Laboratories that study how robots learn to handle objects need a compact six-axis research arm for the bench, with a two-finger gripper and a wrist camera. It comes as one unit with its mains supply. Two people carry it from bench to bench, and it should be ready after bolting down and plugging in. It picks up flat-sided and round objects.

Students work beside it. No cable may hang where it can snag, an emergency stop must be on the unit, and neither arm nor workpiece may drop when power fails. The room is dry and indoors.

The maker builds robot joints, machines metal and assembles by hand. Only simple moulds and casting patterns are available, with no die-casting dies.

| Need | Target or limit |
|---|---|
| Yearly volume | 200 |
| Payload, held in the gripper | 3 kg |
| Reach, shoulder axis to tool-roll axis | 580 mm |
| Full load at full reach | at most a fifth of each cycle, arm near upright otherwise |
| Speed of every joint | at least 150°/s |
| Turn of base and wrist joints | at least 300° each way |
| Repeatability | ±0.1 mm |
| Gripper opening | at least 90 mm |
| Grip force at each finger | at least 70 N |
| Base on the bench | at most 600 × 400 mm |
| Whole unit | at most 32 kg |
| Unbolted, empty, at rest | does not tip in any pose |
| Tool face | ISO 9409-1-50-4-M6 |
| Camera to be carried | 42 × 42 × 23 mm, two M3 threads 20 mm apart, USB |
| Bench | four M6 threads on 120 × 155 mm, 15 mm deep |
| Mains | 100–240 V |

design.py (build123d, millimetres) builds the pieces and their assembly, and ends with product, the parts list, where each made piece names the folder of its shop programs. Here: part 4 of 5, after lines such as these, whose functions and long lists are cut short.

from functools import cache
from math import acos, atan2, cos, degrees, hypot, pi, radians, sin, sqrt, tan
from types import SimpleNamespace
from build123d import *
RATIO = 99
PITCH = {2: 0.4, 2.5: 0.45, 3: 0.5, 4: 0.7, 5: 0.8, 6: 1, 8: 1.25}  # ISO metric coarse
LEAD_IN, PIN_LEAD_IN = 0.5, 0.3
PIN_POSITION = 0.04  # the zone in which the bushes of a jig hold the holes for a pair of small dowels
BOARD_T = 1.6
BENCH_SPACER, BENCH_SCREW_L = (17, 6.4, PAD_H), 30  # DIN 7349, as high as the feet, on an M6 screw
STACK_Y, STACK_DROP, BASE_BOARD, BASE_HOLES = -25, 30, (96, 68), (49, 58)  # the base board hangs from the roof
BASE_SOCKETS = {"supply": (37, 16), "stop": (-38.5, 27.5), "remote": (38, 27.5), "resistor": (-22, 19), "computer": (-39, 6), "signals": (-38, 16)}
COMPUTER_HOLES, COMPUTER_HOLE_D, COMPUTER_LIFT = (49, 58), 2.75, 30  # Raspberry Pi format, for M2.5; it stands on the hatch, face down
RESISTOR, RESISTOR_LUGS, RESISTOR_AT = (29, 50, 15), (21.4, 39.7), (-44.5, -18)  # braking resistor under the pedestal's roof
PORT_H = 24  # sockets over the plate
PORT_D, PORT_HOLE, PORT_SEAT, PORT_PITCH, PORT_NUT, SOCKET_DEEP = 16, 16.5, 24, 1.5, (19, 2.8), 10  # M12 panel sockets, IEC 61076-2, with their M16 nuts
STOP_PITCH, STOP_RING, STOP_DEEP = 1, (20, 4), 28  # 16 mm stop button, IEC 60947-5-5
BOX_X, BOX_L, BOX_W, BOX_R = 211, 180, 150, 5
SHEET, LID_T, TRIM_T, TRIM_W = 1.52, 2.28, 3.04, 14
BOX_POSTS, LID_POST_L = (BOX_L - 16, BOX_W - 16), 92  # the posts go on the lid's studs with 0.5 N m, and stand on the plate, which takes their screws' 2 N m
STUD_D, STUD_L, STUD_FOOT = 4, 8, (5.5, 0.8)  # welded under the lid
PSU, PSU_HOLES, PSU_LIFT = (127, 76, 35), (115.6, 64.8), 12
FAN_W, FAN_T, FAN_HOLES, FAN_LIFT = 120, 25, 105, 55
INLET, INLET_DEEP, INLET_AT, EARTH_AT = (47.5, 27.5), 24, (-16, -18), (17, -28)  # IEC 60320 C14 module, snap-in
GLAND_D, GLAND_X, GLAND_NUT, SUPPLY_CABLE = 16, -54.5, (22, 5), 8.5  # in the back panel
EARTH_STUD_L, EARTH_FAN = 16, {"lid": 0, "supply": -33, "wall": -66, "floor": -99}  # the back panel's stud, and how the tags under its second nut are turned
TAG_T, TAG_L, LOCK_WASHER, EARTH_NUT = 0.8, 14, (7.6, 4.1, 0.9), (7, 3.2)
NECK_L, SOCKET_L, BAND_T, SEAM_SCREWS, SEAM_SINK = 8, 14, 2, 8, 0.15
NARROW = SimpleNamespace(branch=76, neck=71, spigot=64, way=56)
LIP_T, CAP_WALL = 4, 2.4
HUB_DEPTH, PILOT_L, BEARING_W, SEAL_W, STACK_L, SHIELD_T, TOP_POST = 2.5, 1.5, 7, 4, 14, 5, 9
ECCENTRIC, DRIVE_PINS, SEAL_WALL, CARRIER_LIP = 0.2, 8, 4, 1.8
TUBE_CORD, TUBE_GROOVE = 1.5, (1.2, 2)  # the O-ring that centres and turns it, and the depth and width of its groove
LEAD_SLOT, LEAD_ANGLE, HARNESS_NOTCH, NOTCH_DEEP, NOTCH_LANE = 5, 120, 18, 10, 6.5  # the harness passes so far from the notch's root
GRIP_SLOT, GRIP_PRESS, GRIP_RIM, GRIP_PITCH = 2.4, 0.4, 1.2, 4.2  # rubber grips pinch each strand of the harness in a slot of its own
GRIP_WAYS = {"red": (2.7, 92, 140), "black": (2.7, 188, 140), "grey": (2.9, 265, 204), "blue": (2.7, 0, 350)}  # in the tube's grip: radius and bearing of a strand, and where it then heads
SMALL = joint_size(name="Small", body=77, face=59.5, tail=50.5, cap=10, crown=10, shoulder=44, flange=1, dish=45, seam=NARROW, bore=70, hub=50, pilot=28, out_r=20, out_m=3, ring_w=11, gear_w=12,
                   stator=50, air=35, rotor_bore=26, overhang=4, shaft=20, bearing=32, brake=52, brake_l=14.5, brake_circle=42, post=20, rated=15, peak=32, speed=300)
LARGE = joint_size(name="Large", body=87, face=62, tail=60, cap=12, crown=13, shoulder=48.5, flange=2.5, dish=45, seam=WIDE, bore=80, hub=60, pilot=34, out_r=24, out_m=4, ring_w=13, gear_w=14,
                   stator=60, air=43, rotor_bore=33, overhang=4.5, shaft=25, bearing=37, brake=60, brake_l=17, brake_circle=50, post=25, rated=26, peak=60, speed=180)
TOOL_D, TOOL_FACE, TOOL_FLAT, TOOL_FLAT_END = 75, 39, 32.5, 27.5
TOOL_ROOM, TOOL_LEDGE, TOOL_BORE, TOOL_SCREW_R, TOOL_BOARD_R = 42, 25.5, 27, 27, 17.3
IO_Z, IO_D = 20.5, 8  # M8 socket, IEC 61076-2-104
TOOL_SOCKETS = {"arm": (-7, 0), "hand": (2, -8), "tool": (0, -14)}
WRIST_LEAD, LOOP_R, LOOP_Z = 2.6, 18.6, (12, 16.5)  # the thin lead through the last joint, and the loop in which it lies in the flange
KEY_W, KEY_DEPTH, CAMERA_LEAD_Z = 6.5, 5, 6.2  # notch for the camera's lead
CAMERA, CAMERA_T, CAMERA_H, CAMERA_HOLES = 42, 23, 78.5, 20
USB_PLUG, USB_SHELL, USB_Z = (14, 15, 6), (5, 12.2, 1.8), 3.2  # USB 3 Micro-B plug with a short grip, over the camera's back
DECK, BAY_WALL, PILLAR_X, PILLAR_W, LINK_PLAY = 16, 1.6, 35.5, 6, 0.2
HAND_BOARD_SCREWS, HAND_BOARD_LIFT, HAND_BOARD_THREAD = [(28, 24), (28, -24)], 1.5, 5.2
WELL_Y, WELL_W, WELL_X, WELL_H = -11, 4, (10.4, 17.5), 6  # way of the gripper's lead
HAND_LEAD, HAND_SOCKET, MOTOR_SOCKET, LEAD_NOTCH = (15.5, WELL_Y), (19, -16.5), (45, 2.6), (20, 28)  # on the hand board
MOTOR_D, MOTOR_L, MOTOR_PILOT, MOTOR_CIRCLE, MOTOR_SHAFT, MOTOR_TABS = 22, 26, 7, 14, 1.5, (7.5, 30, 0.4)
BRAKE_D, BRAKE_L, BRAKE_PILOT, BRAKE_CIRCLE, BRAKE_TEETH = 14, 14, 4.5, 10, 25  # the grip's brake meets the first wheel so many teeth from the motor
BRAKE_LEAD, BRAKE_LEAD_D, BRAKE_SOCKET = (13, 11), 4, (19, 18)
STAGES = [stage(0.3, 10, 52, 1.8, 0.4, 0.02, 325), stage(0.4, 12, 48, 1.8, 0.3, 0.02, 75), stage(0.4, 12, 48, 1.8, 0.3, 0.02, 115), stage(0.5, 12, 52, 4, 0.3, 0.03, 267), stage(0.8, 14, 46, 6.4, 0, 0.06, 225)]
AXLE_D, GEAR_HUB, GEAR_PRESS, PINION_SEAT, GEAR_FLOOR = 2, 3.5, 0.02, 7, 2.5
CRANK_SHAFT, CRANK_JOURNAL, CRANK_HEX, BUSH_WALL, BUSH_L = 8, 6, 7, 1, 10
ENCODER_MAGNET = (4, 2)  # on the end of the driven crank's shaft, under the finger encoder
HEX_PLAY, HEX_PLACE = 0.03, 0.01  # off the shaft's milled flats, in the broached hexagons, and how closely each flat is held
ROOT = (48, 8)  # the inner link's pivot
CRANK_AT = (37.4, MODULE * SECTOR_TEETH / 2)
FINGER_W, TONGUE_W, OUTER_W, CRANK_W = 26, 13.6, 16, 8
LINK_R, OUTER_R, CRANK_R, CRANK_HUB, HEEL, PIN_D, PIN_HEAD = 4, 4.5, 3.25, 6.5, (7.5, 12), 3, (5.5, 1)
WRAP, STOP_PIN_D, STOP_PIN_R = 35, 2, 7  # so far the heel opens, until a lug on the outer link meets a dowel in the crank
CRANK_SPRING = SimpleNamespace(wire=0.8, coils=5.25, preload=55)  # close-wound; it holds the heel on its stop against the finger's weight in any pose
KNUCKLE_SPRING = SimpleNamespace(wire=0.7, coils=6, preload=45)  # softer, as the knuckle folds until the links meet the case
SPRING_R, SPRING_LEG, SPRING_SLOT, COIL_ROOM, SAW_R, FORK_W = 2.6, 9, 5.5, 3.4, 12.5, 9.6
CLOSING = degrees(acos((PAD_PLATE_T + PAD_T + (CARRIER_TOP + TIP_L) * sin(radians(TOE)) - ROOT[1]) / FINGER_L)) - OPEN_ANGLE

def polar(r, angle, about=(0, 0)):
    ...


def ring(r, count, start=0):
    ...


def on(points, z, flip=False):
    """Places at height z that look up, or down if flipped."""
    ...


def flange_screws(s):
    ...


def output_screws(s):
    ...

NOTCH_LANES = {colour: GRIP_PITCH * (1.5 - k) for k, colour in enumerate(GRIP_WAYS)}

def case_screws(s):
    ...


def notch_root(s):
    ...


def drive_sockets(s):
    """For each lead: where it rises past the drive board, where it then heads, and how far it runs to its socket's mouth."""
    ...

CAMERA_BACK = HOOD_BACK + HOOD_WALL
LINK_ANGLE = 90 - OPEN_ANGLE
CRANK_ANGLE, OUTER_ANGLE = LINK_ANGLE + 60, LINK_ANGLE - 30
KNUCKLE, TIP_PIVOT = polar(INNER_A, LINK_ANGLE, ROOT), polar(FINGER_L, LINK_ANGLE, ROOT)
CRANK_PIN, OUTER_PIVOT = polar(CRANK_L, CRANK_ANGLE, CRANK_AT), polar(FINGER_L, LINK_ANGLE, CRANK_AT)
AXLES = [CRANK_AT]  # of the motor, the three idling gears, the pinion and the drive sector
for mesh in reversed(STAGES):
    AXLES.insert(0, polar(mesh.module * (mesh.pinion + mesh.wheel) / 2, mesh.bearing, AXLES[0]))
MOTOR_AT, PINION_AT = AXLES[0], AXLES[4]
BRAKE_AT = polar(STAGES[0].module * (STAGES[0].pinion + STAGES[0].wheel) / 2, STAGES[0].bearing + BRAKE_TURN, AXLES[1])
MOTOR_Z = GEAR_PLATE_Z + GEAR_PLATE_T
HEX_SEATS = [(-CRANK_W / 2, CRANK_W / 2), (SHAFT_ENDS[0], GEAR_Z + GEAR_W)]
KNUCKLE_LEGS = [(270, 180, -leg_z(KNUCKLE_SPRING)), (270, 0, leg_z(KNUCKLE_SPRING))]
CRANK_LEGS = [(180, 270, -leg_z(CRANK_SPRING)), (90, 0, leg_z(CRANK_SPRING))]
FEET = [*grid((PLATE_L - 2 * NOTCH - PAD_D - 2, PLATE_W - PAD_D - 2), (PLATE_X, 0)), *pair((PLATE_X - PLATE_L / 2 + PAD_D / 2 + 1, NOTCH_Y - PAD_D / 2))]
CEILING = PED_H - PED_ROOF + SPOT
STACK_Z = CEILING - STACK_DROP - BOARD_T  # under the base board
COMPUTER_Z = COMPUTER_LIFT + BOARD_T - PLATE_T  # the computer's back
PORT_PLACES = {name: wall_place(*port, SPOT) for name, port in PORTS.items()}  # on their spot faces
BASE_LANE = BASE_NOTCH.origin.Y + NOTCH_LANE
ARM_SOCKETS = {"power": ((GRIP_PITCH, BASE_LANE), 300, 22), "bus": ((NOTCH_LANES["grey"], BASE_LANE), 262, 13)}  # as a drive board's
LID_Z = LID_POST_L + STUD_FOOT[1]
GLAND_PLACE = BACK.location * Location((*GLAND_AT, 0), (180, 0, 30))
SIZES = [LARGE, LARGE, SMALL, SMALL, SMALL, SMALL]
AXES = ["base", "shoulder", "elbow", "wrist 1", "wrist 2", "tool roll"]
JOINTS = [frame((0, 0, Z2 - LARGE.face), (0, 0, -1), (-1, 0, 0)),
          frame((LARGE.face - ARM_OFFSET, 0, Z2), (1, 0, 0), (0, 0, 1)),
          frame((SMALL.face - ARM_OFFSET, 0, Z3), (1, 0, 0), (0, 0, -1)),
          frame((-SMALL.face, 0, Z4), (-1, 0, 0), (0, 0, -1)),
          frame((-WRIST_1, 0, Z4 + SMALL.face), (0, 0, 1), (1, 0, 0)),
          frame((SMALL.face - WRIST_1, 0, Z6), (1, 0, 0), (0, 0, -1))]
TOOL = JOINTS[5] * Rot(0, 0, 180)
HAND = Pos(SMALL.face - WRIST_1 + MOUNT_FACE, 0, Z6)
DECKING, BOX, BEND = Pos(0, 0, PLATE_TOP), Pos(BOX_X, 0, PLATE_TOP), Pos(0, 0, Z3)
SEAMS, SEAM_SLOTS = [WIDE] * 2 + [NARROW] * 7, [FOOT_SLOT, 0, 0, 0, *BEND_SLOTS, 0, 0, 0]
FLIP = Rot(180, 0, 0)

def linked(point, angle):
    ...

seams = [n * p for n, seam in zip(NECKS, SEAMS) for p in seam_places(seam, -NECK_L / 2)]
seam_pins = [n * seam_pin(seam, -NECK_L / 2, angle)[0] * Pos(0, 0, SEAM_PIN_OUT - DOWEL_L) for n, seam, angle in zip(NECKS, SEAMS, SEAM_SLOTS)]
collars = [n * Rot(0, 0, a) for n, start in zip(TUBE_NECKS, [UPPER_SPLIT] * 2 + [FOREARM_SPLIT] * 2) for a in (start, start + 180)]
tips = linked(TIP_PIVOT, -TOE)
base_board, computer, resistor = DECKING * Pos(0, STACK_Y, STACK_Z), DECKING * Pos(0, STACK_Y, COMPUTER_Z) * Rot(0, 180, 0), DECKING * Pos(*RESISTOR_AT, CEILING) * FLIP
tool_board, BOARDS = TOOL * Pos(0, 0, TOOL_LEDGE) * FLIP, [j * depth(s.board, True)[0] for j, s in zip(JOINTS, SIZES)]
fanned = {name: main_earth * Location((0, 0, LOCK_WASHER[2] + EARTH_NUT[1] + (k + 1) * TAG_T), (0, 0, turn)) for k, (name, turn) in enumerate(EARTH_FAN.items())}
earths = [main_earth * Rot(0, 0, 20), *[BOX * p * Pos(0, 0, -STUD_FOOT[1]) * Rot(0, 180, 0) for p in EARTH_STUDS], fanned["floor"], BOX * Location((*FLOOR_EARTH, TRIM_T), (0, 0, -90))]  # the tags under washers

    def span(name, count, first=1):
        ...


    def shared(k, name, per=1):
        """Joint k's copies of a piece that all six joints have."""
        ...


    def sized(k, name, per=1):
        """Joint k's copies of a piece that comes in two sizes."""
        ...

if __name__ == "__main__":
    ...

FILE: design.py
    def xyz(place, point=(0, 0, 0)):
        return [round(v, 3) for v in (place * Pos(*point)).position]

    def way(place, direction=(0, 0, 1)):
        return [round(v, 4) for v in ((place * Pos(*direction)).position - place.position).normalized()]

    def put(names, place=Location(), direction=(0, 0, 1), travel=40):
        return {"put": [names] if isinstance(names, str) else names, "from": way(place, direction), "travel": travel}

    def first(names):
        return {"put": [names] if isinstance(names, str) else names}

    def group(name, *steps):
        return {"group": name, "steps": list(steps)}

    def thread(m, place, length, male=False, pitch=None):
        return {"male": male, "d": m, "pitch": pitch or PITCH[m], "from": xyz(place), "to": xyz(place, (0, 0, -length))}

    def made(name, material, finish, threads=(), **more):
        return {name: {"folder": name.lower().replace(" ", "_"), "material": material, "finish": finish, **({"threads": list(threads)} if threads else {}), **more}}

    def unit(name, bought, material, finish, grams, threads=(), **more):
        return {name: {"bought": bought, "material": material, "finish": finish, "grams": grams, **({"threads": list(threads)} if threads else {}), **more}}

    def post(name, m, length, stud, socket, grams):
        ends = [thread(m, Pos(0, 0, length), socket), thread(m, Location(), stud, male=True) if stud else thread(m, FLIP, socket)]
        return unit(name, f"hexagon standoff M{m} x {length:.0f}, " + (f"stud {stud}" if stud else "tapped both ends"), "steel", "zinc steel", grams, ends)

    def pin_pair(d, places):
        return {"features": [{"at": xyz(p, (0, 0, -2 * PIN_LEAD_IN)), "d": round(d, 2), "position": PIN_POSITION} for p in places]}

    def hex_flats():
        return {"features": [{"at": xyz(Rot(0, 0, 30 + 60 * k), ((CRANK_HEX - HEX_PLAY) / 2, 0, sum(seat) / 2)), "place": HEX_PLACE} for seat in HEX_SEATS for k in range(6)]}

    def hard_pin(name, d, length):
        return unit(name, f"hardened dowel pin {d} m6 x {length}, DIN 6325", "hardened steel, 60 HRC", "steel", round(0.0062 * d * d * length, 2))

    def finger_spring(name, coil, legs):
        words = f"torsion spring {coil.wire} x {2 * SPRING_R + coil.wire:g}, music wire, {coil.coils} coils, {coil.preload} degrees of preload, legs {legs}"
        return unit(name, words, "spring steel", "steel", 0.4, flexible=True)

    ALU, CAST, SHEET_ALU, GEAR_STEEL = "aluminium 6061-T6", "aluminium A356", "aluminium 5052-H32", "case-hardening steel 16MnCr5"
    GREY, BLACK = "#3e3e3d paint", "#141415 paint"

    GREY_ANODISED, BLACK_ANODISED, RED_ANODISED = (f"{colour} anodised" for colour in ("#3e3e3d", "#141415", "#e0140f"))
    WELD_STUD = ("weld stud ISO 13918 PT M4 x 8", SHEET_ALU, "aluminium", 0.3, [thread(STUD_D, Pos(0, 0, -STUD_FOOT[1]), STUD_L - STUD_FOOT[1], True)])
    REMOTE = "circular connector M12 A-coded, 4 poles, 24 V 4 A, socket and bridging plug"
    GRIP_MOTOR = "coreless DC motor 22 x 26, 24 V 8 W, 8.9 mN m rated, 21.5 mN m/A, 10500 rpm, with pinion module 0.3, 10 teeth"
    GRIP_BRAKE = f"spring-applied brake {BRAKE_D} x {BRAKE_L}, 8 mN m, 24 V 1.2 W, with shaft and pinion module 0.3, 10 teeth"

    pieces = {
        **made("Plate", "mild steel S235", "#1d1e21 paint"), **made("Hatch", SHEET_ALU, "aluminium"), **made("Heat block", ALU, "aluminium"),
        **made("Pedestal", CAST, BLACK), **made("Foot", ALU, BLACK_ANODISED), **made("Base ring", ALU, RED_ANODISED), **made("Wrist ring", ALU, RED_ANODISED),
        **made("Box trim", "PC V0", "#e0140f plastic"), **made("Box floor", SHEET_ALU, "aluminium"), **made("Box wall", SHEET_ALU, BLACK), **made("Back panel", SHEET_ALU, BLACK), **made("Box lid", SHEET_ALU, "#1d1e21 paint"),
        **made("Wall bracket", SHEET_ALU, BLACK), **made("Lid gasket", "foam", "#141415 rubber"), **made("Tube grip", "rubber EPDM", "black rubber"), **made("Notch grip", "rubber EPDM", "black rubber"),
        **made("Base housing", CAST, GREY), **made("Shoulder housing", CAST, GREY), **made("Small housing", CAST, GREY), **made("Elbow bend", CAST, GREY),
        **made("Upper tube", ALU, GREY_ANODISED), **made("Forearm tube", ALU, GREY_ANODISED), **made("Collar", "ABS", "#3e3e3d plastic"),
        **made("Wide band", "rubber EPDM", "#626260 rubber"), **made("Narrow band", "rubber EPDM", "#626260 rubber"),
        **made("Large adapter", ALU, GREY_ANODISED), **made("Small adapter", ALU, GREY_ANODISED), **made("Long adapter", ALU, GREY_ANODISED), **made("Tool hub", ALU, GREY_ANODISED), **made("Tool flange", ALU, GREY_ANODISED),
        **made("Camera housing", "PA12", "#3e3e3d plastic"), **made("Cable cover", "PA12", "#3e3e3d plastic"), **made("Gripper mount", ALU, BLACK_ANODISED),
        **made("Base board", "FR4", "green"), **made("Wrist drive board", "FR4", "green"), **made("Tool board", "FR4", "green"), **made("Hand board", "FR4", "green"),
        **made("Lower case", ALU, BLACK_ANODISED), **made("Upper case", ALU, BLACK_ANODISED), **made("Lower cover", ALU, BLACK_ANODISED), **made("Upper cover", ALU, BLACK_ANODISED),
        **made("First wheel", GEAR_STEEL, "steel"), **made("Small pinion", GEAR_STEEL, "steel"), **made("Middle wheel", GEAR_STEEL, "steel"), **made("Third pinion", GEAR_STEEL, "steel"),
        **made("Last wheel", GEAR_STEEL, "steel"), **made("Pinion", GEAR_STEEL, "steel"), **made("Drive sector", GEAR_STEEL, "steel"), **made("Idle sector", GEAR_STEEL, "steel"),
        **made("Gear plate", "structural steel S355", "blackened steel"), **made("Axle plate", "structural steel S355", "blackened steel"),
        **made("Short axle", "bearing steel 100Cr6", "steel"), **made("Pinion bush", "phosphor bronze", "bronze"),
        **made("Crank shaft", "alloy steel 42CrMo4", "steel"), **made("Crank", "alloy steel 42CrMo4", "blackened steel"),
        **made("Outer link", "aluminium 7075-T6", BLACK_ANODISED), **made("Root link", "aluminium 7075-T6", BLACK_ANODISED), **made("Middle link", "aluminium 7075-T6", BLACK_ANODISED), **made("Tip carrier", "aluminium 7075-T6", BLACK_ANODISED),
        **made("Fingertip", ALU, BLACK_ANODISED), **made("Pad plate", ALU, "aluminium"), **made("Pad", "rubber NBR", "#8a8886 rubber"),
        **made("Long pin", "alloy steel 42CrMo4", "nickel"), **made("Short pin", "alloy steel 42CrMo4", "nickel"),
        **unit("Handle", "bridge handle 146 x 40, M6 on 122 centres", "PA6-GF30", "#4a4a49 plastic", 62),
        **post("Base post", 3, STACK_DROP, 4, 8, 5.5), **post("Computer post", 2.5, COMPUTER_LIFT, 0, 6, 3.7), **post("Supply post", 3, PSU_LIFT, 0, 6, 1.8), **post("Fan post", 3, FAN_LIFT, 0, 10, 10),
        **post("Lid post", 4, LID_POST_L, 0, 12, 28), **post("Cap post", 3, TOP_POST, 6, 7, 2),
        **unit("Lid stud", *WELD_STUD), **unit("Earth weld stud", *WELD_STUD),
        **unit("Gap pad", "self-adhesive thermal gap pad 16 x 16 x 2, extra soft, 5 W/m K", "silicone", "grey rubber", 1.6),
        **unit("Bench spacer", "heavy washer M6, DIN 7349, 6.4 x 17 x 3", "steel", "zinc steel", 4.6),
        **unit("Cable tie", "nylon tie 2.5 wide, 80 N, pulled flat round a lead and a web", "PA66", "black plastic", 0.3),
        **unit("Camera plug", "USB 3 Micro-B plug with a short grip, 14 x 15 x 6, moulded on a 3 mm robot cable", "PVC", "black plastic", 2.5),
        **unit("Braking resistor", "aluminium-housed power resistor 2.7 ohm 50 W, five times that for 5 s", "aluminium", "gold", 32),
        **unit("Computer", "single-board computer 85 x 56 with Ethernet, 5 V 15 W", "FR4", "green", 55),
        **unit("Power socket", "circular connector M12 L-coded, 24 V, 4 contacts of 16 A, two to a pole, socket and plug", "brass", "nickel", 22, [thread(PORT_D, Location(), SOCKET_DEEP, True, PORT_PITCH)]),
        **unit("Power plug", "circular connector M12 L-coded, 24 V, 4 contacts of 16 A, two to a pole, socket and plug", "PA6", "black plastic", 20),
        **unit("Network socket", "circular connector M12 X-coded Ethernet socket", "brass", "nickel", 20, [thread(PORT_D, Location(), SOCKET_DEEP, True, PORT_PITCH)]),
        **unit("Remote socket", REMOTE, "brass", "nickel", 20, [thread(PORT_D, Location(), SOCKET_DEEP, True, PORT_PITCH)]), **unit("Bridging plug", REMOTE, "PA6", "black plastic", 4),
        **unit("Socket nut", "thin panel nut M16x1.5, hexagon 19, 2.8 thick, brass", "brass", "nickel", 3, [thread(PORT_D, Pos(0, 0, PORT_NUT[1]), PORT_NUT[1], pitch=PORT_PITCH)]),
        **unit("Stop button", "emergency stop button 16 mm, 30 mm head, twist release, 2 NC, 24 V 3 A", "PA6", "red plastic", 16, [thread(PORT_D, Location(), 10, True, STOP_PITCH)]),
        **unit("Stop ring", "fixing ring M16x1, 20 x 4", "PA6", "grey plastic", 1.5, [thread(PORT_D, Pos(0, 0, STOP_RING[1]), STOP_RING[1], pitch=STOP_PITCH)]),
        **unit("Power supply", "open-frame power supply 127 x 76, 100-240 V to 24 V 600 W, with fan output", "FR4", "steel", 480),
        **unit("Fan frame", "axial fan with brushless motor, 120 x 25, 12 V 2 W", "PBT-GF30", "black plastic", 95), **unit("Fan wheel", "axial fan with brushless motor, 120 x 25, 12 V 2 W", "PBT-GF30", "#b8b8b8 plastic", 55),
        **unit("Mains inlet", "IEC 60320 C14 inlet with switch and 6.3 A fuse, snap-in, 250 V", "PA6 V0", "black plastic", 24),
        **unit("Earth washer", "spring lock washer M4, DIN 127 B, 4.1 x 7.6 x 0.9", "spring steel", "zinc steel", 0.2),
        **unit("Earth tag", "ring terminal M4, 1.5 mm2", "copper", "tin", 0.5), **unit("Gland nut", "lock nut M16 x 1.5", "PA6", "black plastic", 1.3, [thread(GLAND_D, Pos(0, 0, GLAND_NUT[1]), GLAND_NUT[1], pitch=1.5)]),
        **unit("Encoder reader", "read head of a magnetic ring encoder, absolute 19 bit, 3.3 V, solder-down, with a turn counter that runs on a 3 V back-up input", "FR4", "black plastic", 1),
        **unit("Camera", "stereo depth camera 42 x 42 x 23, USB 5 V 2 W", "aluminium", "aluminium", 60, [thread(3, p, 5.5) for p in on([(k * CAMERA_HOLES / 2, 0) for k in (1, -1)], 0, True)]),
        **unit("Tool socket", "circular connector M8, 4 poles, with dust cap", "brass", "chrome", 8, [thread(IO_D, Location(), 8, True, 1)]),
        **unit("Grip motor", GRIP_MOTOR, "steel", "steel", 49, [thread(2, p, 3) for p in on(ring(MOTOR_CIRCLE / 2, 2, 90), 0, True)]), **unit("Grip motor shaft", GRIP_MOTOR, "steel", "steel", 0.3),
        **unit("Grip brake", GRIP_BRAKE, "steel", "blackened steel", 13, [thread(2, p, 3) for p in on(ring(BRAKE_CIRCLE / 2, 2, 90), 0, True)]), **unit("Grip brake shaft", GRIP_BRAKE, "steel", "steel", 0.3),
        **hard_pin("Long axle", AXLE_D, 14), **hard_pin("Stop pin", STOP_PIN_D, OUTER_W), **hard_pin("Root pin", PIN_D, 2 * DECK),
        **unit("Encoder magnet", f"encoder magnet {ENCODER_MAGNET[0]} x {ENCODER_MAGNET[1]}, N42, diametrally magnetised", "neodymium", "nickel", 0.2),
        **unit("Lead bush", "rubber sleeve 2.5 x 4.6 x 5", "rubber CR", "black rubber", 0.1),
        **unit("Lower bush", "sintered bush 8 x 10 x 10", "sintered bronze", "bronze", 1.9), **unit("Upper bush", "sintered bush 6 x 8 x 10", "sintered bronze", "bronze", 1.5),
        **finger_spring("Knuckle spring", KNUCKLE_SPRING, "in line"),
        **finger_spring("Crank spring", CRANK_SPRING, "square"),
        **{name: {"bought": standard} for name, standard in {
            "Rubber foot": "FOOT 20x3", "Handle screw": "ISO4762 M6x25", "Pedestal screw": "ISO4762 M6x14", "Foot screw": "ISO4762 M5x20", "Computer screw": "ISO4762 M2.5x6", "Floor screw": "ISO10642 M3x10",
            "Post screw": "ISO10642 M3x8", "Supply screw": "ISO4762 M3x6", "Fan screw": "ISO4762 M3x30", "Clinch nut": "CLINCH M3", "Panel screw": "ISO7380 M3x6", "Earth stud": f"STUD M4x{EARTH_STUD_L}", "Earth nut": "ISO4032 M4",
            "Gland": "GLAND M16", "Box screw": "ISO10642 M4x20", "Seam screw": "ISO10642 M3x8", "Flange screw": "ISO10642 M3x10", "Case screw": "ISO4762 M3x12", "Brake screw": "ISO4762 M2.5x12",
            "Pedestal dowel": "ISO2338 3x8", "Flange dowel": "ISO2338 3x8", "Output dowel": "ISO2338 3x8", "Tool dowel": "ISO2338 3x8", "Mount dowel": "ISO2338 6x12", "Hatch screw": "ISO10642 M3x8", "Hood screw": "ISO10642 M2x5",
            "Large output screw": "ISO4762 M4x12", "Small output screw": "ISO4762 M3x10", "Tool screw": "ISO4762 M3x25", "Tool board screw": "ISO4762 M2x6", "Camera screw": "ISO10642 M3x8",
            "Mount screw": "ISO10642 M6x14", "Lug screw": "ISO4762 M3x10", "Gripper screw": "ISO4762 M2.5x20", "Hand board screw": "ISO4762 M2x6", "Motor screw": "ISO10642 M2x4",
            "Gear plate screw": "ISO10642 M2x6", "Resistor screw": "ISO4762 M3x6", "Seam dowel": "ISO2338 3x8", "Foot dowel": "ISO2338 3x8", "Boss dowel": "ISO2338 3x8", "Cover dowel": "ISO2338 2x5", "Pin washer": "ISO7089 M3",
            "Bench screw": f"ISO4762 M6x{BENCH_SCREW_L}", "Base board screw": "ISO4762 M3x6", "Computer post screw": "ISO10642 M2.5x6", "Wall screw": "ISO10642 M3x16", "Earth screw": "ISO4762 M4x12", "Cable cover screw": "ISO4762 M3x10",
            "Axle plate screw": "ISO4762 M2x4", "Axle plate dowel": "ISO2338 2x5",
            "Fingertip screw": "ISO4762 M3x10", "Pad screw": "ISO7380 M2.5x6", "Pad dowel": "ISO2338 2x6", "Clip": "DIN6799 2.3", "Set screw": "ISO4026 M2.5x3"}.items()},
        "Cap screw": {"bought": "ISO7380 M3x8"}, "Cover screw": {"bought": "ISO4762 M2.5x8"},
    }
    for name in ("Pedestal screw", "Bench screw", "Camera screw", "Lug screw", "Fingertip screw", "Pad screw", "Pad dowel", "Set screw", "Clip", "Pin washer"):
        pieces[name]["finish"] = "stainless steel"
    for s, bearing, torque, kt, holding, g in ((LARGE, "6805", 0.65, 0.06, 0.8, 1.45), (SMALL, "6804", 0.42, 0.038, 0.45, 1)):  # N m of motor, per A, and of brake; g: mass against the small size
        n, reducer = s.name, f"cycloidal reducer {s.bore} mm, {RATIO}:1, hollow, with crossed-roller output bearing, {5 * s.rated} N m in an emergency stop"
        frameless = f"frameless torque motor {s.stator} x {STACK_L}, bore {s.rotor_bore}, wound for 24 V, {kt} N m/A, {torque} N m rated, {2 * torque} N m peak, with a 10 k thermistor in the winding"
        brake = f"spring-applied brake {s.brake} x {s.brake_l}, hollow, {holding} N m, 24 V 4 W"
        pieces |= {
            **made(f"{n} cap", "ABS", "#3e3e3d plastic"), **made(f"{n} cable tube", ALU, "dark grey ptfe"), **made(f"{n} motor case", ALU, "aluminium"), **made(f"{n} end shield", ALU, "aluminium"),
            **made(f"{n} rotor shaft", "steel C45", "steel"), **made(f"{n} drive board", "FR4", "green"), **made(f"{n} tube guide", "acetal (POM)", "white plastic"),
            **unit(f"{n} output bearing", reducer, "bearing steel 100Cr6", "steel", round(95 * g), [thread(3, p, 8) for p in on(flange_screws(s), -LIP_T)]),
            **unit(f"{n} carrier", reducer, "bearing steel 100Cr6", "steel", round(110 * g), [thread(s.out_m, p, 2.5 * s.out_m) for p in on(output_screws(s), -HUB_DEPTH)]),
            **unit(f"{n} pin ring", reducer, "aluminium with steel pins", "blackened steel", round(55 * g), [thread(3, p, 8) for p in on(case_screws(s), -s.case, True)]),
            **unit(f"{n} front disc", reducer, "bearing steel 100Cr6", "steel", round(45 * g)), **unit(f"{n} rear disc", reducer, "bearing steel 100Cr6", "steel", round(45 * g)),
            **unit(f"{n} eccentric", reducer, "bearing steel 100Cr6", "steel", round(18 * g)),
            **unit(f"{n} stator", frameless, "laminated silicon steel", "steel", round(69 * g)), **unit(f"{n} winding", frameless, "copper, potted", "copper", round(21 * g)),
            **unit(f"{n} magnet ring", frameless, "steel ring with neodymium magnets", "nickel", round(49 * g)),
            f"{n} inner race": {"bought": f"BEARING {bearing}"}, f"{n} outer race": {"bought": f"BEARING {bearing}"}, f"{n} tube ring": {"bought": f"ORING {s.tube}x{TUBE_CORD}"},
            **unit(f"{n} shaft seal", f"shaft seal {s.shaft} x {s.seal_d} x {SEAL_W}", "rubber NBR", "black rubber", 2),
            **unit(f"{n} nose seal", f"shaft seal {s.nose} x {s.nose + 2 * SEAL_WALL} x {SEAL_W}", "rubber NBR", "black rubber", 2),
            **unit(f"{n} wave washer", f"wave spring washer for bearing {bearing}, 50 N", "spring steel", "steel", 0.8, flexible=True),  # drawn as a plain ring of its fitted height
            **unit(f"{n} brake", brake, "steel", "blackened steel", round(120 * g)), **unit(f"{n} brake disc", brake, "friction lining on steel", "#8a7350 plastic", round(10 * g)),
            **unit(f"{n} encoder ring", f"magnetic encoder ring {s.shaft + 12}, steel hub with bore {s.shaft - 2} H7, absolute 19 bit", "steel", "nickel", round(9 * g)),
            **post(f"{n} board post", 3, s.post, 10, 8, s.post / 5)}

    HOUSINGS = ["Base housing-1", "Shoulder housing-1", *span("Small housing", 4)]
    ADAPTERS = [*span("Large adapter", 2), *span("Small adapter", 2), "Long adapter-1", "Tool hub-1"]
    SPIGOTS = [*ADAPTERS[:2], "Upper tube-1", "Upper tube-1", ADAPTERS[2], "Forearm tube-1", "Forearm tube-1", *ADAPTERS[3:5]]  # seam by seam
    BANDS = [*span("Wide band", 2), *span("Narrow band", 7)]
    LINKS = ["base", "turret", "upper arm", "forearm", "wrist link 1", "wrist link 2", "tool"]
    HOUSED = [LINKS[k] for k in (1, 2, 2, 3, 4, 5)]  # the link that carries each joint's housing
    DRIVEN = [LINKS[k] for k in (0, 1, 3, 4, 5, 6)]  # and the one that its output is screwed to

    def stator_side(k):
        return [HOUSINGS[k], *[c for name, per in (("cap", 1), ("motor case", 1), ("end shield", 1), ("drive board", 1), ("output bearing", 1), ("pin ring", 1), ("stator", 1), ("winding", 2), ("outer race", 2),
                                                   ("shaft seal", 1), ("tube guide", 1), ("wave washer", 1), ("brake", 1), ("board post", 3)) for c in sized(k, name, per)],
                *[c for name, per in (("Cap screw", 3), ("Flange screw", 8), ("Flange dowel", 1), ("Case screw", 6), ("Brake screw", 3), ("Cap post", 3), ("Encoder reader", 1),
                                          ("Tube grip", 1), ("Notch grip", 1)) for c in shared(k, name, per)]]

    def output_side(k):
        return [ADAPTERS[k], *sized(k, "carrier"), *sized(k, "front disc"), *sized(k, "rear disc"), *sized(k, "cable tube"), *sized(k, "tube ring"), *sized(k, "nose seal"), *sized(k, "output screw", 8), *shared(k, "Output dowel")]

    def rotor_side(k):
        return [*sized(k, "rotor shaft"), *sized(k, "eccentric"), *sized(k, "magnet ring"), *sized(k, "inner race", 2), *sized(k, "brake disc"), *sized(k, "encoder ring")]

    def seam(k):
        return [BANDS[k], *shared(k, "Seam screw", SEAM_SCREWS), *shared(k, "Seam dowel")]

    bodies = {"base": output_side(0), "turret": seam(1), "upper arm": [*seam(2), *seam(3), "Upper tube-1", *span("Collar", 4)],
              "forearm": [*seam(4), *seam(5), *seam(6), "Elbow bend-1", "Forearm tube-1", *span("Collar", 4, 5)], "wrist link 1": seam(7), "wrist link 2": seam(8),
              "tool": [c for name, count in (("Tool flange", 1), ("Tool screw", 4), ("Tool dowel", 1), ("Wrist ring", 1), ("Tool board", 1), ("Tool board screw", 2), ("Tool socket", 1), ("Camera housing", 1), ("Camera", 1),
                                             ("Camera screw", 2), ("Hood screw", 2), ("Gripper mount", 1), ("Mount dowel", 1), ("Mount screw", 4), ("Lug screw", 4), ("Lower case", 1), ("Upper case", 1), ("Lower cover", 1), ("Upper cover", 1),
                                             ("Gripper screw", 3), ("Cover screw", 8), ("Hand board", 1), ("Hand board screw", 2), ("Grip motor", 1), ("Motor screw", 4), ("Lower bush", 2), ("Upper bush", 2), ("Root pin", 2), ("Lead bush", 2),
                                             ("Boss dowel", 1), ("Cover dowel", 2), ("Gear plate", 1), ("Gear plate screw", 3), ("Short axle", 2), ("Long axle", 1), ("Pinion bush", 2),
                                             ("Axle plate", 1), ("Axle plate screw", 2), ("Axle plate dowel", 2), ("Grip brake", 1), ("Camera plug", 1), ("Cable tie", 1))
                       for c in span(name, count)],
              "grip brake": ["Grip brake shaft-1"], "fan": ["Fan wheel-1"]}
    joints, couples, drives, joins, loops, stops, springs = [], [], [], [], [], [], []
    for k, (name, s, place) in enumerate(zip(AXES, SIZES, JOINTS)):
        one = lambda piece: sized(k, piece)[0]
        bodies[HOUSED[k]] += stator_side(k)
        bodies[DRIVEN[k]] += output_side(k) if k else []
        bodies[f"{name} rotor"] = rotor_side(k)
        limit = 150 if name == "elbow" else 360  # the controller's limits; from about 130 degrees some links meet each other or the plate, and it refuses such poses
        axis = {"type": "hinge", "at": xyz(place), "axis": [abs(v) for v in way(place)]}
        joints += [{"name": name, "on": LINKS[k], "moves": LINKS[k + 1], "range": [-limit, limit], **axis}, {"name": f"{name} rotor", "on": HOUSED[k], "moves": f"{name} rotor", **axis}]
        couples.append({"follows": f"{name} rotor", "drive": name, "ratio": RATIO if k < 2 else -RATIO, "between": [one("eccentric"), one("front disc")], "unit": True})
        drives.append({"joint": name, "by": [one("stator"), one("magnet ring")], "rated": s.rated, "peak": s.peak, "speed": s.speed, "brake": True})
        joins += [[one("stator"), one("motor case"), "glue"], [one("magnet ring"), one("rotor shaft"), "glue"], [one("shaft seal"), one("motor case"), "press"], [one("cable tube"), one("tube ring"), "press"],
                  *[[c, one("rotor shaft"), "press"] for c in (one("eccentric"), *sized(k, "inner race", 2))],
                  [one("encoder ring"), one("rotor shaft"), "glue"],  # medium-strength retaining compound, which lets go warm when the brake is changed
                  [one("nose seal"), one("carrier"), "press"], [one("tube guide"), one("drive board"), "press"],
                  [*shared(k, "Tube grip"), one("tube guide"), "press"], [*shared(k, "Notch grip"), one("drive board"), "press"],
                  [*shared(k, "Flange dowel"), one("output bearing"), "press"], [*shared(k, "Output dowel"), one("carrier"), "press"], [*shared(k, "Encoder reader"), one("drive board"), "solder"]]

    PINCH = {f"{side} {name}": 0 for side in ("left", "right") for name in ("heel", "knuckle")}
    for k, side in ((1, "left"), (2, "right")):
        sign = 1 if k == 1 else -1
        pin = lambda point: {"at": xyz(HAND, (point[0], sign * point[1], 0)), "axis": [0, 0, -sign]}
        crank, outer, root, middle, tip = (f"{side} {n}" for n in ("crank", "outer link", "root link", "middle link", "fingertip"))
        bodies |= {crank: [f"Crank-{k}", f"Crank shaft-{k}", f"Stop pin-{k}", *(["Drive sector-1", "Encoder magnet-1"] if k == 1 else ["Idle sector-1"]), f"Crank spring-{k}"],
                   outer: [f"Outer link-{k}", f"Short pin-{k}", f"Clip-{k + 6}", f"Long pin-{k + 4}", f"Clip-{k + 4}", f"Set screw-{k}", *shared(k - 1, "Pin washer", 2)],
                   root: [f"Root link-{k}", f"Long pin-{k}", f"Clip-{k}", f"Knuckle spring-{k}"], middle: [f"Middle link-{k}", f"Long pin-{k + 2}", f"Clip-{k + 2}"],
                   tip: [f"Tip carrier-{k}", f"Fingertip-{k}", f"Pad plate-{k}", f"Pad-{k}", *shared(k - 1, "Fingertip screw", 2), *shared(k - 1, "Pad screw", 2), *shared(k - 1, "Pad dowel", 2)]}
        joints += [{"name": "grip" if k == 1 else crank, "type": "hinge", "on": "tool", "moves": crank, **pin(CRANK_AT), **({"range": [0, round(CLOSING, 1)], "after": PINCH} if k == 1 else {})},
                   {"name": f"{side} heel", "type": "hinge", "on": crank, "moves": outer, **pin(CRANK_PIN), "range": [-WRAP, 0], "after": {"grip": 50, f"{side} knuckle": 0}},
                   {"name": tip, "type": "hinge", "on": outer, "moves": tip, **pin(OUTER_PIVOT)},
                   {"name": root, "type": "hinge", "on": "tool", "moves": root, **pin(ROOT)},
                   {"name": f"{side} knuckle", "type": "hinge", "on": root, "moves": middle, **pin(KNUCKLE), "range": [0, 15], "after": {"grip": 25}}]
        loops.append({"between": [middle, tip], **pin(TIP_PIVOT)})
        stops += [{"joint": f"{side} heel", "at": 0, "between": [f"Outer link-{k}", f"Crank-{k}"]}, {"joint": f"{side} heel", "at": -WRAP, "between": [f"Outer link-{k}", f"Stop pin-{k}"]},
                  {"joint": f"{side} knuckle", "at": 0, "between": [f"Root link-{k}", f"Middle link-{k}"]}]
        for name, legs, place, ends in (("Knuckle spring", KNUCKLE_LEGS, linked(KNUCKLE, LINK_ANGLE)[k - 1], (root, middle)), ("Crank spring", CRANK_LEGS, linked(CRANK_PIN, OUTER_ANGLE)[k - 1], (crank, outer))):
            toes = [xyz(place, (*polar(SPRING_LEG, heads, polar(SPRING_R, leaves)), z)) for leaves, heads, z in legs]
            springs.append({"copy": f"{name}-{k}", "from": [ends[0], toes[0]], "to": [ends[1], toes[1]]})
        joins += [[f"Pad-{k}", f"Pad plate-{k}", "glue"], *[[c, f"Pad plate-{k}", "press"] for c in shared(k - 1, "Pad dowel", 2)],
                  [f"Lower bush-{k}", "Lower case-1", "press"], [f"Upper bush-{k}", "Upper case-1", "press"], [f"Root pin-{k}", "Lower case-1", "press"],
                  [f"Stop pin-{k}", f"Crank-{k}", "press"], [f"Short axle-{k}", "Axle plate-1", "press"], *[[f"{name} dowel-{k}", "Lower case-1", "press"] for name in ("Cover", "Axle plate")]]
    # The gripper's gears, axles and finger pins go in with lithium grease with MoS2, NLGI 2
    # Axle by axle from the motor: its joint, the pinion on it, and the wheel that this pinion drives
    TRAIN = [("grip rotor", "Grip motor shaft-1", "First wheel-1"), ("first gear", "Small pinion-1", "Middle wheel-1"), ("second gear", "Small pinion-2", "Middle wheel-2"),
             ("third gear", "Third pinion-1", "Last wheel-1"), ("pinion", "Pinion-1", "Drive sector-1")]
    for k, (name, small, large) in reversed(list(enumerate(TRAIN))):
        bodies[name] = [small, TRAIN[k - 1][2]] if k else [small]
        joints.append({"name": name, "type": "hinge", "on": "tool", "moves": name, "at": xyz(HAND, (*AXLES[k], 0)), "axis": [0, 0, -1]})
        couples.append({"follows": name, "drive": TRAIN[k + 1][0] if k < 4 else "grip", "ratio": -STAGES[k].wheel / STAGES[k].pinion, "between": [small, large]})
        joins += [[TRAIN[k - 1][2], small, "press"]] if k else []
    joints.append({"name": "grip brake", "type": "hinge", "on": "tool", "moves": "grip brake", "at": xyz(HAND, (*BRAKE_AT, 0)), "axis": [0, 0, -1]})
    couples.append({"follows": "grip brake", "drive": "first gear", "ratio": -STAGES[0].wheel / STAGES[0].pinion, "between": ["Grip brake shaft-1", "First wheel-1"]})
    joints.append({"name": "fan", "type": "hinge", "on": "base", "moves": "fan", "at": xyz(BOX, (0, 0, FAN_LIFT + FAN_T / 2)), "axis": [0, 0, 1]})
    couples.append({"follows": "right crank", "drive": "grip", "ratio": 1, "between": ["Idle sector-1", "Drive sector-1"]})
    # The grip's torques are the motor's rated torque, and that at its 0.59 A limit, through five meshes of 92 % each. The fingers turn the train back with 5.4 mN m at most, which the brake holds
    drives += [{"joint": "grip", "by": ["Grip motor-1", "Grip motor shaft-1"], "rated": 6.9, "peak": 9.7, "speed": 45, "brake": True},
               {"joint": "fan", "by": ["Fan frame-1", "Fan wheel-1"], "rated": 0.005, "peak": 0.01, "speed": 9000}]
    # The cap screws go in dry, with 0.15 N m, as thread locker cracks ABS. Every other screw of arm and gripper goes in with thread locker, which is not listed as a join
    joins += [["Base ring-1", "Foot-1", "glue"], ["Wrist ring-1", "Tool flange-1", "glue"],
              *[[c, tube, "glue"] for k, tube in enumerate(("Upper tube-1", "Forearm tube-1")) for c in shared(k, "Collar", 4)],
              ["Encoder magnet-1", "Crank shaft-1", "glue"], ["Tool dowel-1", "Tool hub-1", "press"], ["Mount dowel-1", "Gripper mount-1", "press"], ["Mains inlet-1", "Back panel-1", "snap"],
              ["Foot dowel-1", "Foot-1", "press"], ["Boss dowel-1", "Gripper mount-1", "press"], *[[c, spigot, "press"] for c, spigot in zip(span("Seam dowel", len(SEAMS)), SPIGOTS)],
              ["Long axle-1", "Lower case-1", "press"], ["Pinion bush-1", "Lower case-1", "press"], ["Pinion bush-2", "Lower cover-1", "press"], ["Gap pad-1", "Heat block-1", "glue"],
              ["Earth weld stud-1", "Box wall-1", "weld"], ["Earth weld stud-2", "Box lid-1", "weld"], ["Lid gasket-1", "Box trim-2", "glue"], ["Notch grip-7", "Base board-1", "press"], ["Cable tie-1", "Tool board-1", "tie"],
              *[[c, "Box wall-1", "weld"] for c in span("Wall bracket", 4)], *[[n, c, "press"] for n, c in zip(span("Clinch nut", 4, 5), span("Wall bracket", 4))],
              *[[c, "Plate-1", "glue"] for c in span("Rubber foot", len(FEET)) + span("Bench spacer", 4)], *[[c, "Plate-1", "press"] for c in span("Pedestal dowel", 2)],
              *[[c, "Back panel-1", "press"] for c in ["Earth stud-1", *span("Clinch nut", 4)]], *[[c, "Box lid-1", "weld"] for c in span("Lid stud", 4)]]

    # Rails
    #   230 V, 2.6 A: mains inlet with switch and 6.3 A fuse, to the power supply by the brown and blue wires.
    #     Earth goes to the back panel's stud, and from there to the supply, to the screw through floor and plate, and to the welded studs of wall and lid.
    #   24 V, 25 A: power supply, through gland and power plug to the base board; behind its 15 A fuse and its relay, the red and black 2.5 mm2 wires
    #     run by 15 A plugs from drive board to drive board. The computer keeps the arm's draw under the fuse's rating.
    #     Each drive board makes its own 12 V for the gates and 3.3 V. From 26.1 V down to 25.3 V the base board's clamp burns up to 250 W in the braking resistor, by its lead
    #     and a 4 A slow fuse; on for 0.7 s, or for over a fifth of the time, it drops the relay.
    #   24 V, 2 A: a fuse on the wrist drive board, to the tool board by the wrist lead, four loose 0.25 mm2 cores in a braided sleeve, with the bus.
    #   12 V, 0.2 A: the power supply's fan output, to the fan by the fan lead.
    #   5 V, 5 A: the base board's converter, ahead of the relay, to the computer by the computer lead; from the computer to the camera by the USB cable.
    #   3 V back-up: the base board's coin cell, by a core of the grey bus lead to the read heads, which count the rotors' turns while the drives are off.
    # Drivers and inputs
    #   Joint motors: the three half bridges of their drive boards, by the motor leads. At the joint's rated and peak torque, through a reducer of 70 %, the large ones take
    #     6.3 and 14.4 A and the small ones 5.7 and 12.2 A; at full speed they give back 18.7 and 19.7 V. Brakes, 4 W: a fuse and two low-side switches in series each, by the brake leads.
    #   Thermistors, in each winding by the black leads and beside each bridge: the drive board lowers its current limit from 100 C, and at 120 C sets its brake.
    #   Joint encoders: read heads soldered under the drive boards. The grey RS-485 bus, biased on the base board, links computer, base board, the six drive boards, tool board and hand board.
    #   Grip motor, limited to 0.59 A: the hand board's H-bridge, by its lead; the board sets the current, and so the grip, and carries the finger encoder.
    #     Grip brake, 1.2 W: a low-side switch on the hand board, by its lead. It is open only while the fingers move, so a stop or a loss of power leaves the grip as it is.
    #     The hand lead brings 24 V and bus from the tool board, as the socket's lead does to the tool socket.
    #   Stop button, in series with the remote socket, which takes a stop button outside the arm's reach or the bridging plug: two channels, by the yellow leads.
    #     One feeds the coils of the power relay and of the RUN relay. The other, through the RUN relay's contact, is the RUN core of the bus lead: without it each drive board loses
    #     its gate supply and its brake closes, whatever the motors feed back. RUN holds both relays in; once they have dropped, only a reset pulse from the computer
    #     precharges the arm and lets them close again.
    # Each length of harness is loose cores, held at both ends by a board's grip; it twists over 165 mm or more, and the wrist lead over 320. Slack and plugs are left undrawn
    # The USB cable parts under each cap at a pair of in-line plugs 8 across, which pass the 9 mm beside the brake while the grips are out; it is drawn in one length
    def on_body(body, place, *points):
        return [(body, (place * Pos(*p)).position) for p in points]

    def lead(d, colour, corners):
        """A cable from corner to corner, each rounded to a little over three diameters."""
        r, through = 3.3 * d, []
        headings = [(b[1] - a[1]).normalized() for a, b in zip(corners, corners[1:])]
        for (body, corner), before, after in zip(corners, [headings[0], *headings], [*headings, headings[-1]]):
            half = radians(before.get_angle(after)) / 2
            arc = [(corner, after)]
            if half > 0.02:
                arc = [(corner - before * r * tan(half), before), (corner + (after - before).normalized() * r * (1 / cos(half) - 1), (before + after).normalized()), (corner + after * r * tan(half), after)]
            for point, heading in arc:
                if not through or (point - Vector(through[-1][1])).dot(heading) > 0.3:
                    through.append([body, [round(v, 2) for v in point], [round(v, 3) for v in heading]])
        return {"d": d, "finish": f"{colour} rubber", "through": through}

    def bow(centre, r, angles, heights):
        """Points along an arc about the tool's axis or beside it, counter-clockwise."""
        count, rise = int((angles[1] - angles[0]) / 40) + 1, (heights[1] - heights[0]) / radians(angles[1] - angles[0])
        turns = [angles[0] + (angles[1] - angles[0]) * k / count for k in range(1, count + 1)]
        return [["tool", xyz(TOOL, (*polar(r, a, centre), heights[0] + rise * radians(a - angles[0]))), way(TOOL, (*polar(r, a + 90), rise * (a < angles[1])))] for a in turns]

    PLUG_H, ARCH_H, LOOP_H, PLUG_L = BOARD_T + 4.2, BOARD_T + 6, BOARD_T + 12, {"power": 7, "motor": 5}
    # The four strands of the harness: colour, place in the links, socket, and place across its mouth
    STRANDS = [("red", Vector(1.6, 1.6, 1.6), "power", -2.5), ("black", Vector(-1.6, 1.6, -1.6), "power", 2.5), ("grey", Vector(-1.6, -1.6, -1.6), "bus", 0), ("blue", Vector(1.6, -1.6, 1.6), None, 0)]

    def inside(socket, across, start, heading, run):
        """Where a wire ends in its plug."""
        return polar(across, heading + 90, polar(run + PLUG_L.get(socket, 0), heading, start))

    def mouth(k, socket, across=0):
        return on_body(HOUSED[k], BOARDS[k], (*inside(socket.split()[-1], across, *drive_sockets(SIZES[k])[socket]), PLUG_H))

    def in_tube_grip(k, colour, high):
        return on_body(HOUSED[k], BOARDS[k], *[(*polar(*GRIP_WAYS[colour][:2]), z) for z in (-12, high)])

    def through_joint(k, colour, lane, socket, across):
        """A strand's way to the drive board from the base's side, and its way on. The USB cable loops over the board."""
        s, axis, high = SIZES[k], Vector(way(JOINTS[k])), ARCH_H if socket else LOOP_H
        notch = (notch_root(s) + NOTCH_LANE, NOTCH_LANES[colour])
        shaft = [(body, p + lane - axis * lane.dot(axis)) for body, p in on_body(DRIVEN[k], JOINTS[k], (0, 0, -4))] + in_tube_grip(k, colour, high)
        branch = [(body, p + lane) for body, p in on_body(HOUSED[k], JOINTS[k], (s.bore / 2 + 9, 0, -s.face))] + on_body(HOUSED[k], BOARDS[k], (*notch, -8), (*notch, high))
        if socket:
            shaft, branch = shaft + mouth(k, f"tube {socket}", across), branch + mouth(k, f"branch {socket}", across)
        return (shaft, branch[::-1]) if k < 2 else (branch, shaft[::-1])

    socket_z, over = BOARD_T + 1, BOARD_T + 22
    cables = []

    for colour, lane, socket, across in STRANDS:
        notch, usb_z = (GRIP_PITCH * (1 + across / 5) if across else NOTCH_LANES[colour], BASE_LANE), CAMERA_BACK + USB_Z
        if socket:
            run = on_body("base", base_board, (*inside(socket, across, *ARM_SOCKETS[socket]), BOARD_T - PLUG_H), (*notch, BOARD_T - ARCH_H))
        else:
            run = on_body("base", computer, (0, 52.5, 11.5), (0, 63.5, 11.5)) + on_body("base", base_board, (notch[0], 63.5, -10.5), (*notch, -10.5))
        run += on_body("base", base_board, (*notch, 10), (lane.X, lane.Y - STACK_Y, 34))
        for k in range(6):
            inward, onward = through_joint(k, colour, lane, socket, across)
            run += [("forearm", BEND.position + lane)] * (k == 3) + inward
            cables += [lead(3, colour, run)] if socket else []
            run = onward if socket else run + onward
    plug_x = CAMERA_H - CAMERA / 2 - USB_PLUG[0]
    cables.append(lead(3, "blue", run + on_body("tool", TOOL, (lane.Z, -lane.Y, CAMERA_LEAD_Z), (NARROW.spigot / 4, 0, CAMERA_LEAD_Z), (plug_x - 8.5, 0, CAMERA_LEAD_Z), (plug_x - 2.2, 0, usb_z), (plug_x, 0, usb_z))))
    # The wrist lead swings out into its loop, runs once and a half round the flange's room, and swings in to the tie and its socket
    swing, tie_z = 3.3 * WRIST_LEAD, TOOL_LEDGE - BOARD_T - WRIST_LEAD / 2
    aside = sqrt((LOOP_R - swing) ** 2 - swing ** 2)
    meets = degrees(atan2(aside, -swing))
    wrist = lead(WRIST_LEAD, "black", mouth(5, "tube power", -2) + in_tube_grip(5, "red", ARCH_H)[::-1] + on_body("tool", TOOL, (0, aside - swing, -4), (0, aside - swing, LOOP_Z[0]), (0, aside, LOOP_Z[0])))
    wrist["through"] += [*bow((-swing, aside), swing, (0, meets), (LOOP_Z[0], LOOP_Z[0])), *bow((0, 0), LOOP_R, (meets, 810 - meets), LOOP_Z), *bow((aside, -swing), swing, (90 - meets, 90), (LOOP_Z[1], tie_z)),
                         ["tool", xyz(TOOL, (TOOL_SOCKETS["arm"][0] - 3, 0, tie_z)), way(TOOL, (-1, 0, 0))]]
    cables.append(wrist)
    for k, s in enumerate(SIZES):
        rise, brake_rise, sensor_rise = [drive_sockets(s)[name][0] for name in ("motor", "brake", "thermistor")]
        start, rim, winding, slot = (s.stator + s.air - 1) / 4, hypot(*rise), s.stack + STACK_L + s.overhang - s.board, -s.post - SHIELD_T / 2
        for colour, side in (("orange", -1), ("white", 0), ("violet", 1)):
            aside = lambda point: polar(1.4 * side, 90 - LEAD_ANGLE, point)
            out, up = aside(polar(start, -LEAD_ANGLE)), aside(polar(rim + 1.4 * side, -LEAD_ANGLE))
            cables.append(lead(1.3, colour, on_body(HOUSED[k], BOARDS[k], (*out, winding), (*out, slot), (*up, slot), (*up, PLUG_H)) + mouth(k, "motor", -3.5 * side)))
        for side in (-1, 1):
            up = [v * (rim + 0.6 * side) / rim for v in brake_rise]
            cables.append(lead(1, "yellow", on_body(HOUSED[k], BOARDS[k], (*[v * s.brake / 2 / rim for v in brake_rise], -13 - side), (*up, -9 - side), (*up, PLUG_H)) + mouth(k, "brake", 0.6 * side)))
            out, turn, up = [polar(0.4 * side, 90 - LEAD_ANGLE, p) for p in (polar(start - 1, -LEAD_ANGLE), polar(rim - 3, -LEAD_ANGLE), sensor_rise)]
            cables.append(lead(0.7, "black", on_body(HOUSED[k], BOARDS[k], (*out, winding), (*out, slot + 1.6), (*turn, slot + 1.6), (*turn, 3 - s.post), (*up, -8), (*up, PLUG_H + 0.4 * side))
                               + mouth(k, "thermistor", 0.5 * side)))
    inlet_y, terminal_x, terminal_z = BOX_W / 2 - SHEET - INLET_DEEP, PSU[0] / 2 - 1.5, TRIM_T + PSU_LIFT + 9
    gland_y, inlet_x = BOX_W / 2 - SHEET - 8, INLET_AT[0]
    behind = lambda name, deep, x=0: on_body("base", DECKING * PORT_PLACES[name], (0, x, -deep), (0, x, -deep - 12))
    for colour, x, y, z in (("brown", inlet_x, -7, 20), ("blue", inlet_x + 8, 0, 24)):
        cables.append(lead(2, colour, on_body("base", BOX, (x, inlet_y, z), (x, inlet_y - 7, z), (terminal_x + 10, inlet_y - 7, z), (terminal_x + 10, y, terminal_z), (terminal_x, y, terminal_z))))
    (stop_x, stop_y), (remote_x, remote_y), (dump_x, dump_y) = [BASE_SOCKETS[name] for name in ("stop", "remote", "resistor")]
    header_z = COMPUTER_Z - STACK_Z - 6  # the computer's leads are long enough to lay the hatch beside the window
    to_computer = lambda x, y, aside=0: on_body("base", base_board, (x, y + aside, 0), (x, y + aside, header_z), (-28, y + aside, header_z))
    tab_z, plug_z, lug_z = MOTOR_Z + MOTOR_L + 0.65, DECK + HAND_BOARD_LIFT + BOARD_T + 1.7, CEILING - RESISTOR[2] / 2 - STACK_Z
    for colour, k in (("red", 1), ("black", -1)):
        x, y = BASE_SOCKETS["supply"]
        inner, core_z = behind("power", SOCKET_DEEP, -2.5 * k), PORT_H + 1.55 * k
        (tab_x, tab_y), lug_y = polar(MOTOR_TABS[0], k * MOTOR_TABS[1], MOTOR_AT), RESISTOR_AT[1] - STACK_Y + k * (RESISTOR[1] / 2 + 9.5)
        cables += [lead(3, colour, on_body("base", BOX, (GLAND_X - 4, 12, core_z), (GLAND_X - 4, gland_y - 13, core_z), (GLAND_X, gland_y - 3, core_z), (GLAND_X, gland_y, core_z))),
                   lead(3, colour, inner + [("base", inner[1][1] + Vector(0, 0, 42))] + on_body("base", base_board, (x + 2.5 * k, y, over + 1), (x + 2.5 * k, y, socket_z))),
                   lead(1.5, colour, on_body("base", BOX, (5 - terminal_x + k, -12, terminal_z), (5 - terminal_x + k, -22, terminal_z), (5 - terminal_x + k, -22, TRIM_T + FAN_LIFT))),
                   lead(2, colour, to_computer(*BASE_SOCKETS["computer"], -1.5 * k)),
                   lead(2, "white", on_body("base", base_board, (RESISTOR_AT[0], lug_y, lug_z), (RESISTOR_AT[0] + 9, lug_y, lug_z), (RESISTOR_AT[0] + 9, dump_y + 2 * k, lug_z),
                                            (dump_x, dump_y + 2 * k, lug_z), (dump_x, dump_y + 2 * k, socket_z))),
                   lead(1, colour, on_body("tool", HAND, (tab_x, tab_y, tab_z), (tab_x + 6.5, tab_y, tab_z), *[(MOTOR_SOCKET[0] - back, MOTOR_SOCKET[1] + 0.6 * k, plug_z) for back in (2, 0)])),
                   lead(0.8, "yellow", on_body("tool", HAND, *[(BRAKE_LEAD[0] + 0.5 * k, BRAKE_LEAD[1], z) for z in (MOTOR_Z + BRAKE_L, plug_z)], *[(BRAKE_SOCKET[0] + 0.5 * k, BRAKE_SOCKET[1] + y, plug_z) for y in (-3, 1)]))]
    for k in (-1.5, -0.5, 0.5, 1.5):
        cables += [lead(1.5, "yellow", behind("stop", STOP_DEEP, -2.5 * k) + on_body("base", base_board, *[(stop_x + 2.5 * k, stop_y + y, BOARD_T + 3.3) for y in (12, 5)])),
                   lead(1.5, "yellow", behind("remote", SOCKET_DEEP, -2 * k) + on_body("base", base_board, *[(remote_x + 2.5 * k, remote_y, z) for z in (BOARD_T + 15, socket_z)])),
                   lead(0.8, "black", on_body("tool", HAND, (HAND_LEAD[0] + 0.6 * k, HAND_LEAD[1], DECK), (HAND_LEAD[0] + 0.9 * k, HAND_LEAD[1], plug_z), (HAND_SOCKET[0] + 1.25 * k, HAND_SOCKET[1], plug_z)))]
    from_tag = lambda place, run: on_body("base", place, (0, TAG_L - 1, 1.1), (0, TAG_L + run, 1.1))
    cables += [lead(2, "green", from_tag(earths[0], 16) + on_body("base", BOX, (inlet_x + 22, inlet_y - 8, 45), (inlet_x - 8, inlet_y - 8, 32), (inlet_x - 8, inlet_y, 32))),
               lead(2, "green", from_tag(fanned["supply"], 12) + on_body("base", BOX, (34, 44, 46), (terminal_x - 5, 44, 46), (terminal_x - 5, 8, 46), (terminal_x - 5, 8, terminal_z + 4))),
               lead(2, "green", from_tag(fanned["floor"], 37) + from_tag(earths[4], 11)[::-1]),
               lead(2, "green", from_tag(fanned["wall"], 36) + from_tag(earths[1], 10)[::-1]),
               lead(2, "green", from_tag(fanned["lid"], 20) + on_body("base", BOX, (56, 65, 52), (66, 65, 72), (66, 65, LID_Z - 6), (48, 30, LID_Z - 6), (48, 0, LID_Z - 4)) + from_tag(earths[2], 3)[::-1]),
               lead(SUPPLY_CABLE, "black", on_body("base", BOX * GLAND_PLACE, (0, 0, -8), (0, 0, 54)) + on_body("base", DECKING * PORT_PLACES["power"], (0, 0, 60), (0, 0, 26))),
               lead(4, "grey", on_body("base", DECKING * PORT_PLACES["network"], (0, 0, -SOCKET_DEEP), (0, 0, -SOCKET_DEEP - 6)) + on_body("base", computer, (-18, 59, 8), (-18, 52.5, 8))),
               lead(3, "grey", to_computer(*BASE_SOCKETS["signals"])),
               lead(2, "black", on_body("tool", TOOL, (0, TOOL_FLAT - 8, IO_Z)) + on_body("tool", tool_board, (*TOOL_SOCKETS["tool"], BOARD_T + 2))),
               lead(2.5, "black", on_body("tool", tool_board, (*TOOL_SOCKETS["hand"], 0), (*TOOL_SOCKETS["hand"], -5)) + on_body("tool", HAND, (-2, WELL_Y, 2), (*HAND_LEAD, 2), (*HAND_LEAD, DECK)))]
    REAR, FRONT, BELOW = (0, 0, -1), (0, 0, 1), (0, 0, -1)

    def dowel_steps(spigot):
        return [put(shared(k, "Seam dowel"), seam_pins[k], FRONT, 10) for k, name in enumerate(SPIGOTS) if name == spigot]

    def joint_steps(k):
        """The actuator is built and tested aside, slid into its housing from the rear and screwed from the front.
        The reducer takes its two dowels first, while an anvil reaches its pin ring and the carrier's pins from behind.
        While the rotor is pressed in, the eccentric stands on an anvil sleeve in the carrier's bore; the nose seal follows.
        The encoder ring slides up to its shoulder and is bonded, so that no press force passes the rotor's bearings."""
        j, one = JOINTS[k], lambda name: sized(k, name)
        races = list(zip(sized(k, "inner race", 2), sized(k, "outer race", 2)))
        reducer = group(f"reducer {k + 1}", first([*one("output bearing"), *one("pin ring"), *one("carrier"), *one("front disc"), *one("rear disc"), *one("eccentric")]),
                        put([*shared(k, "Flange dowel"), *shared(k, "Output dowel")], j, FRONT, 15))
        rotor = group(f"rotor {k + 1}", first(one("rotor shaft")), put(one("magnet ring"), j, REAR, 60), put(list(races[0]), j, FRONT), put(list(races[1]), j, REAR))
        board = group(f"board {k + 1}", first(one("drive board")), put(shared(k, "Encoder reader"), j, FRONT, 10), put(one("tube guide"), j, FRONT, 10))
        actuator = group(f"actuator {k + 1}", first(one("motor case")), put(one("shaft seal"), j, FRONT, 10), put([*one("stator"), *sized(k, "winding", 2)], j, REAR), reducer, put(f"@reducer {k + 1}", j, FRONT, 20),
                         put(shared(k, "Case screw", 6), j, REAR, 50), rotor, put(f"@rotor {k + 1}", j, REAR, 80), put(one("nose seal"), j, FRONT, 15), put(one("wave washer"), j, REAR), put(one("end shield"), j, REAR),
                         put(sized(k, "board post", 3), j, REAR), put([*one("brake"), *one("brake disc")], j, REAR), put(shared(k, "Brake screw", 3), j, REAR), put(one("encoder ring"), j, REAR, 30),
                         board, put(f"@board {k + 1}", j, REAR, 20), put(shared(k, "Cap post", 3), j, REAR, 20))
        output = group(f"output {k + 1}", first(ADAPTERS[k]), put(one("tube ring"), j, REAR, 10), put(one("cable tube"), j, REAR, 15), *dowel_steps(ADAPTERS[k]))
        return group(AXES[k], first(HOUSINGS[k]), actuator, put(f"@actuator {k + 1}", j, REAR, 120), put(shared(k, "Flange screw", 8), j, FRONT, 20),
                     output, put(f"@output {k + 1}", j, FRONT, 115), put(sized(k, "output screw", 8), j, FRONT, 25))

    def seam_steps(k):
        screws = zip(shared(k, "Seam screw", SEAM_SCREWS), seams[k * SEAM_SCREWS:])
        return [*[put(name, place, FRONT, 12) for name, place in screws], {"put": [BANDS[k]], "in_place": "opened"}]

    def tube_steps(name, k):
        """The collars are bonded into the tube's grooves before it goes in."""
        return group(name, first(f"{name}-1"), *[put(f"Collar-{n + 1}", collars[n], (1, 0, 0), 40) for n in range(4 * k, 4 * k + 4)], *dowel_steps(f"{name}-1"))

    def finger_steps(k):
        tip, outer = tips[k - 1], linked(CRANK_PIN, OUTER_ANGLE)[k - 1]
        link, crank = linked(ROOT, LINK_ANGLE)[k - 1], linked(CRANK_AT, CRANK_ANGLE)[k - 1]
        pinned = lambda pin, clip, *between: [put(pin, HAND, FRONT, 32), *between, put(f"Clip-{clip}", HAND, (-1, 0, 0), 6)]
        return group(f"finger {k}", first(f"Crank-{k}"), put(f"Crank spring-{k}", crank, (1, 0, 0), 15), put(f"Outer link-{k}", outer, (1, 0, 0), 20),
                     put(f"Pin washer-{2 * k - 1}", HAND, FRONT, 5), *pinned(f"Short pin-{k}", k + 6, put(f"Pin washer-{2 * k}", HAND, BELOW, 5)), put(f"Stop pin-{k}", HAND, FRONT, 20),
                     put(f"Tip carrier-{k}", tip, (1, 0, 0), 20), *pinned(f"Long pin-{k + 4}", k + 4), put(f"Set screw-{k}", outer, (0, 1, 0), 8),
                     put(f"Middle link-{k}", tip, (0, -1, 0), 30), *pinned(f"Long pin-{k + 2}", k + 2), put(f"Root link-{k}", link, (-1, 0, 0), 15), put(f"Knuckle spring-{k}", link, (0, -1, 0), 12),
                     *pinned(f"Long pin-{k}", k), put(f"Fingertip-{k}", tip, (1, 0, 0), 15), put(shared(k - 1, "Fingertip screw", 2), tip, (1, 0, 0), 40),
                     put(f"Pad plate-{k}", tip, (0, -1, 0), 10), put([*shared(k - 1, "Pad dowel", 2), *shared(k - 1, "Pad screw", 2)], tip, (0, 1, 0), 20), put(f"Pad-{k}", tip, (0, -1, 0), 10),
                     put(f"Crank shaft-{k}", HAND, BELOW, 30))

    def gear_steps(k):
        """A wheel is pressed on its pinion's hub."""
        return group(TRAIN[k][0], first(TRAIN[k][1]), put(TRAIN[k - 1][2], HAND, BELOW if k == 1 else FRONT, 8))

    gear_plate = group("gear plate", first("Gear plate-1"), *[put([f"Grip {name}-1", f"Grip {name} shaft-1"], HAND, FRONT, 10) for name in ("motor", "brake")], put(span("Motor screw", 4), HAND, BELOW, 10))
    axle_plate = group("axle plate", first("Axle plate-1"), put(span("Short axle", 2), HAND, FRONT, 10))
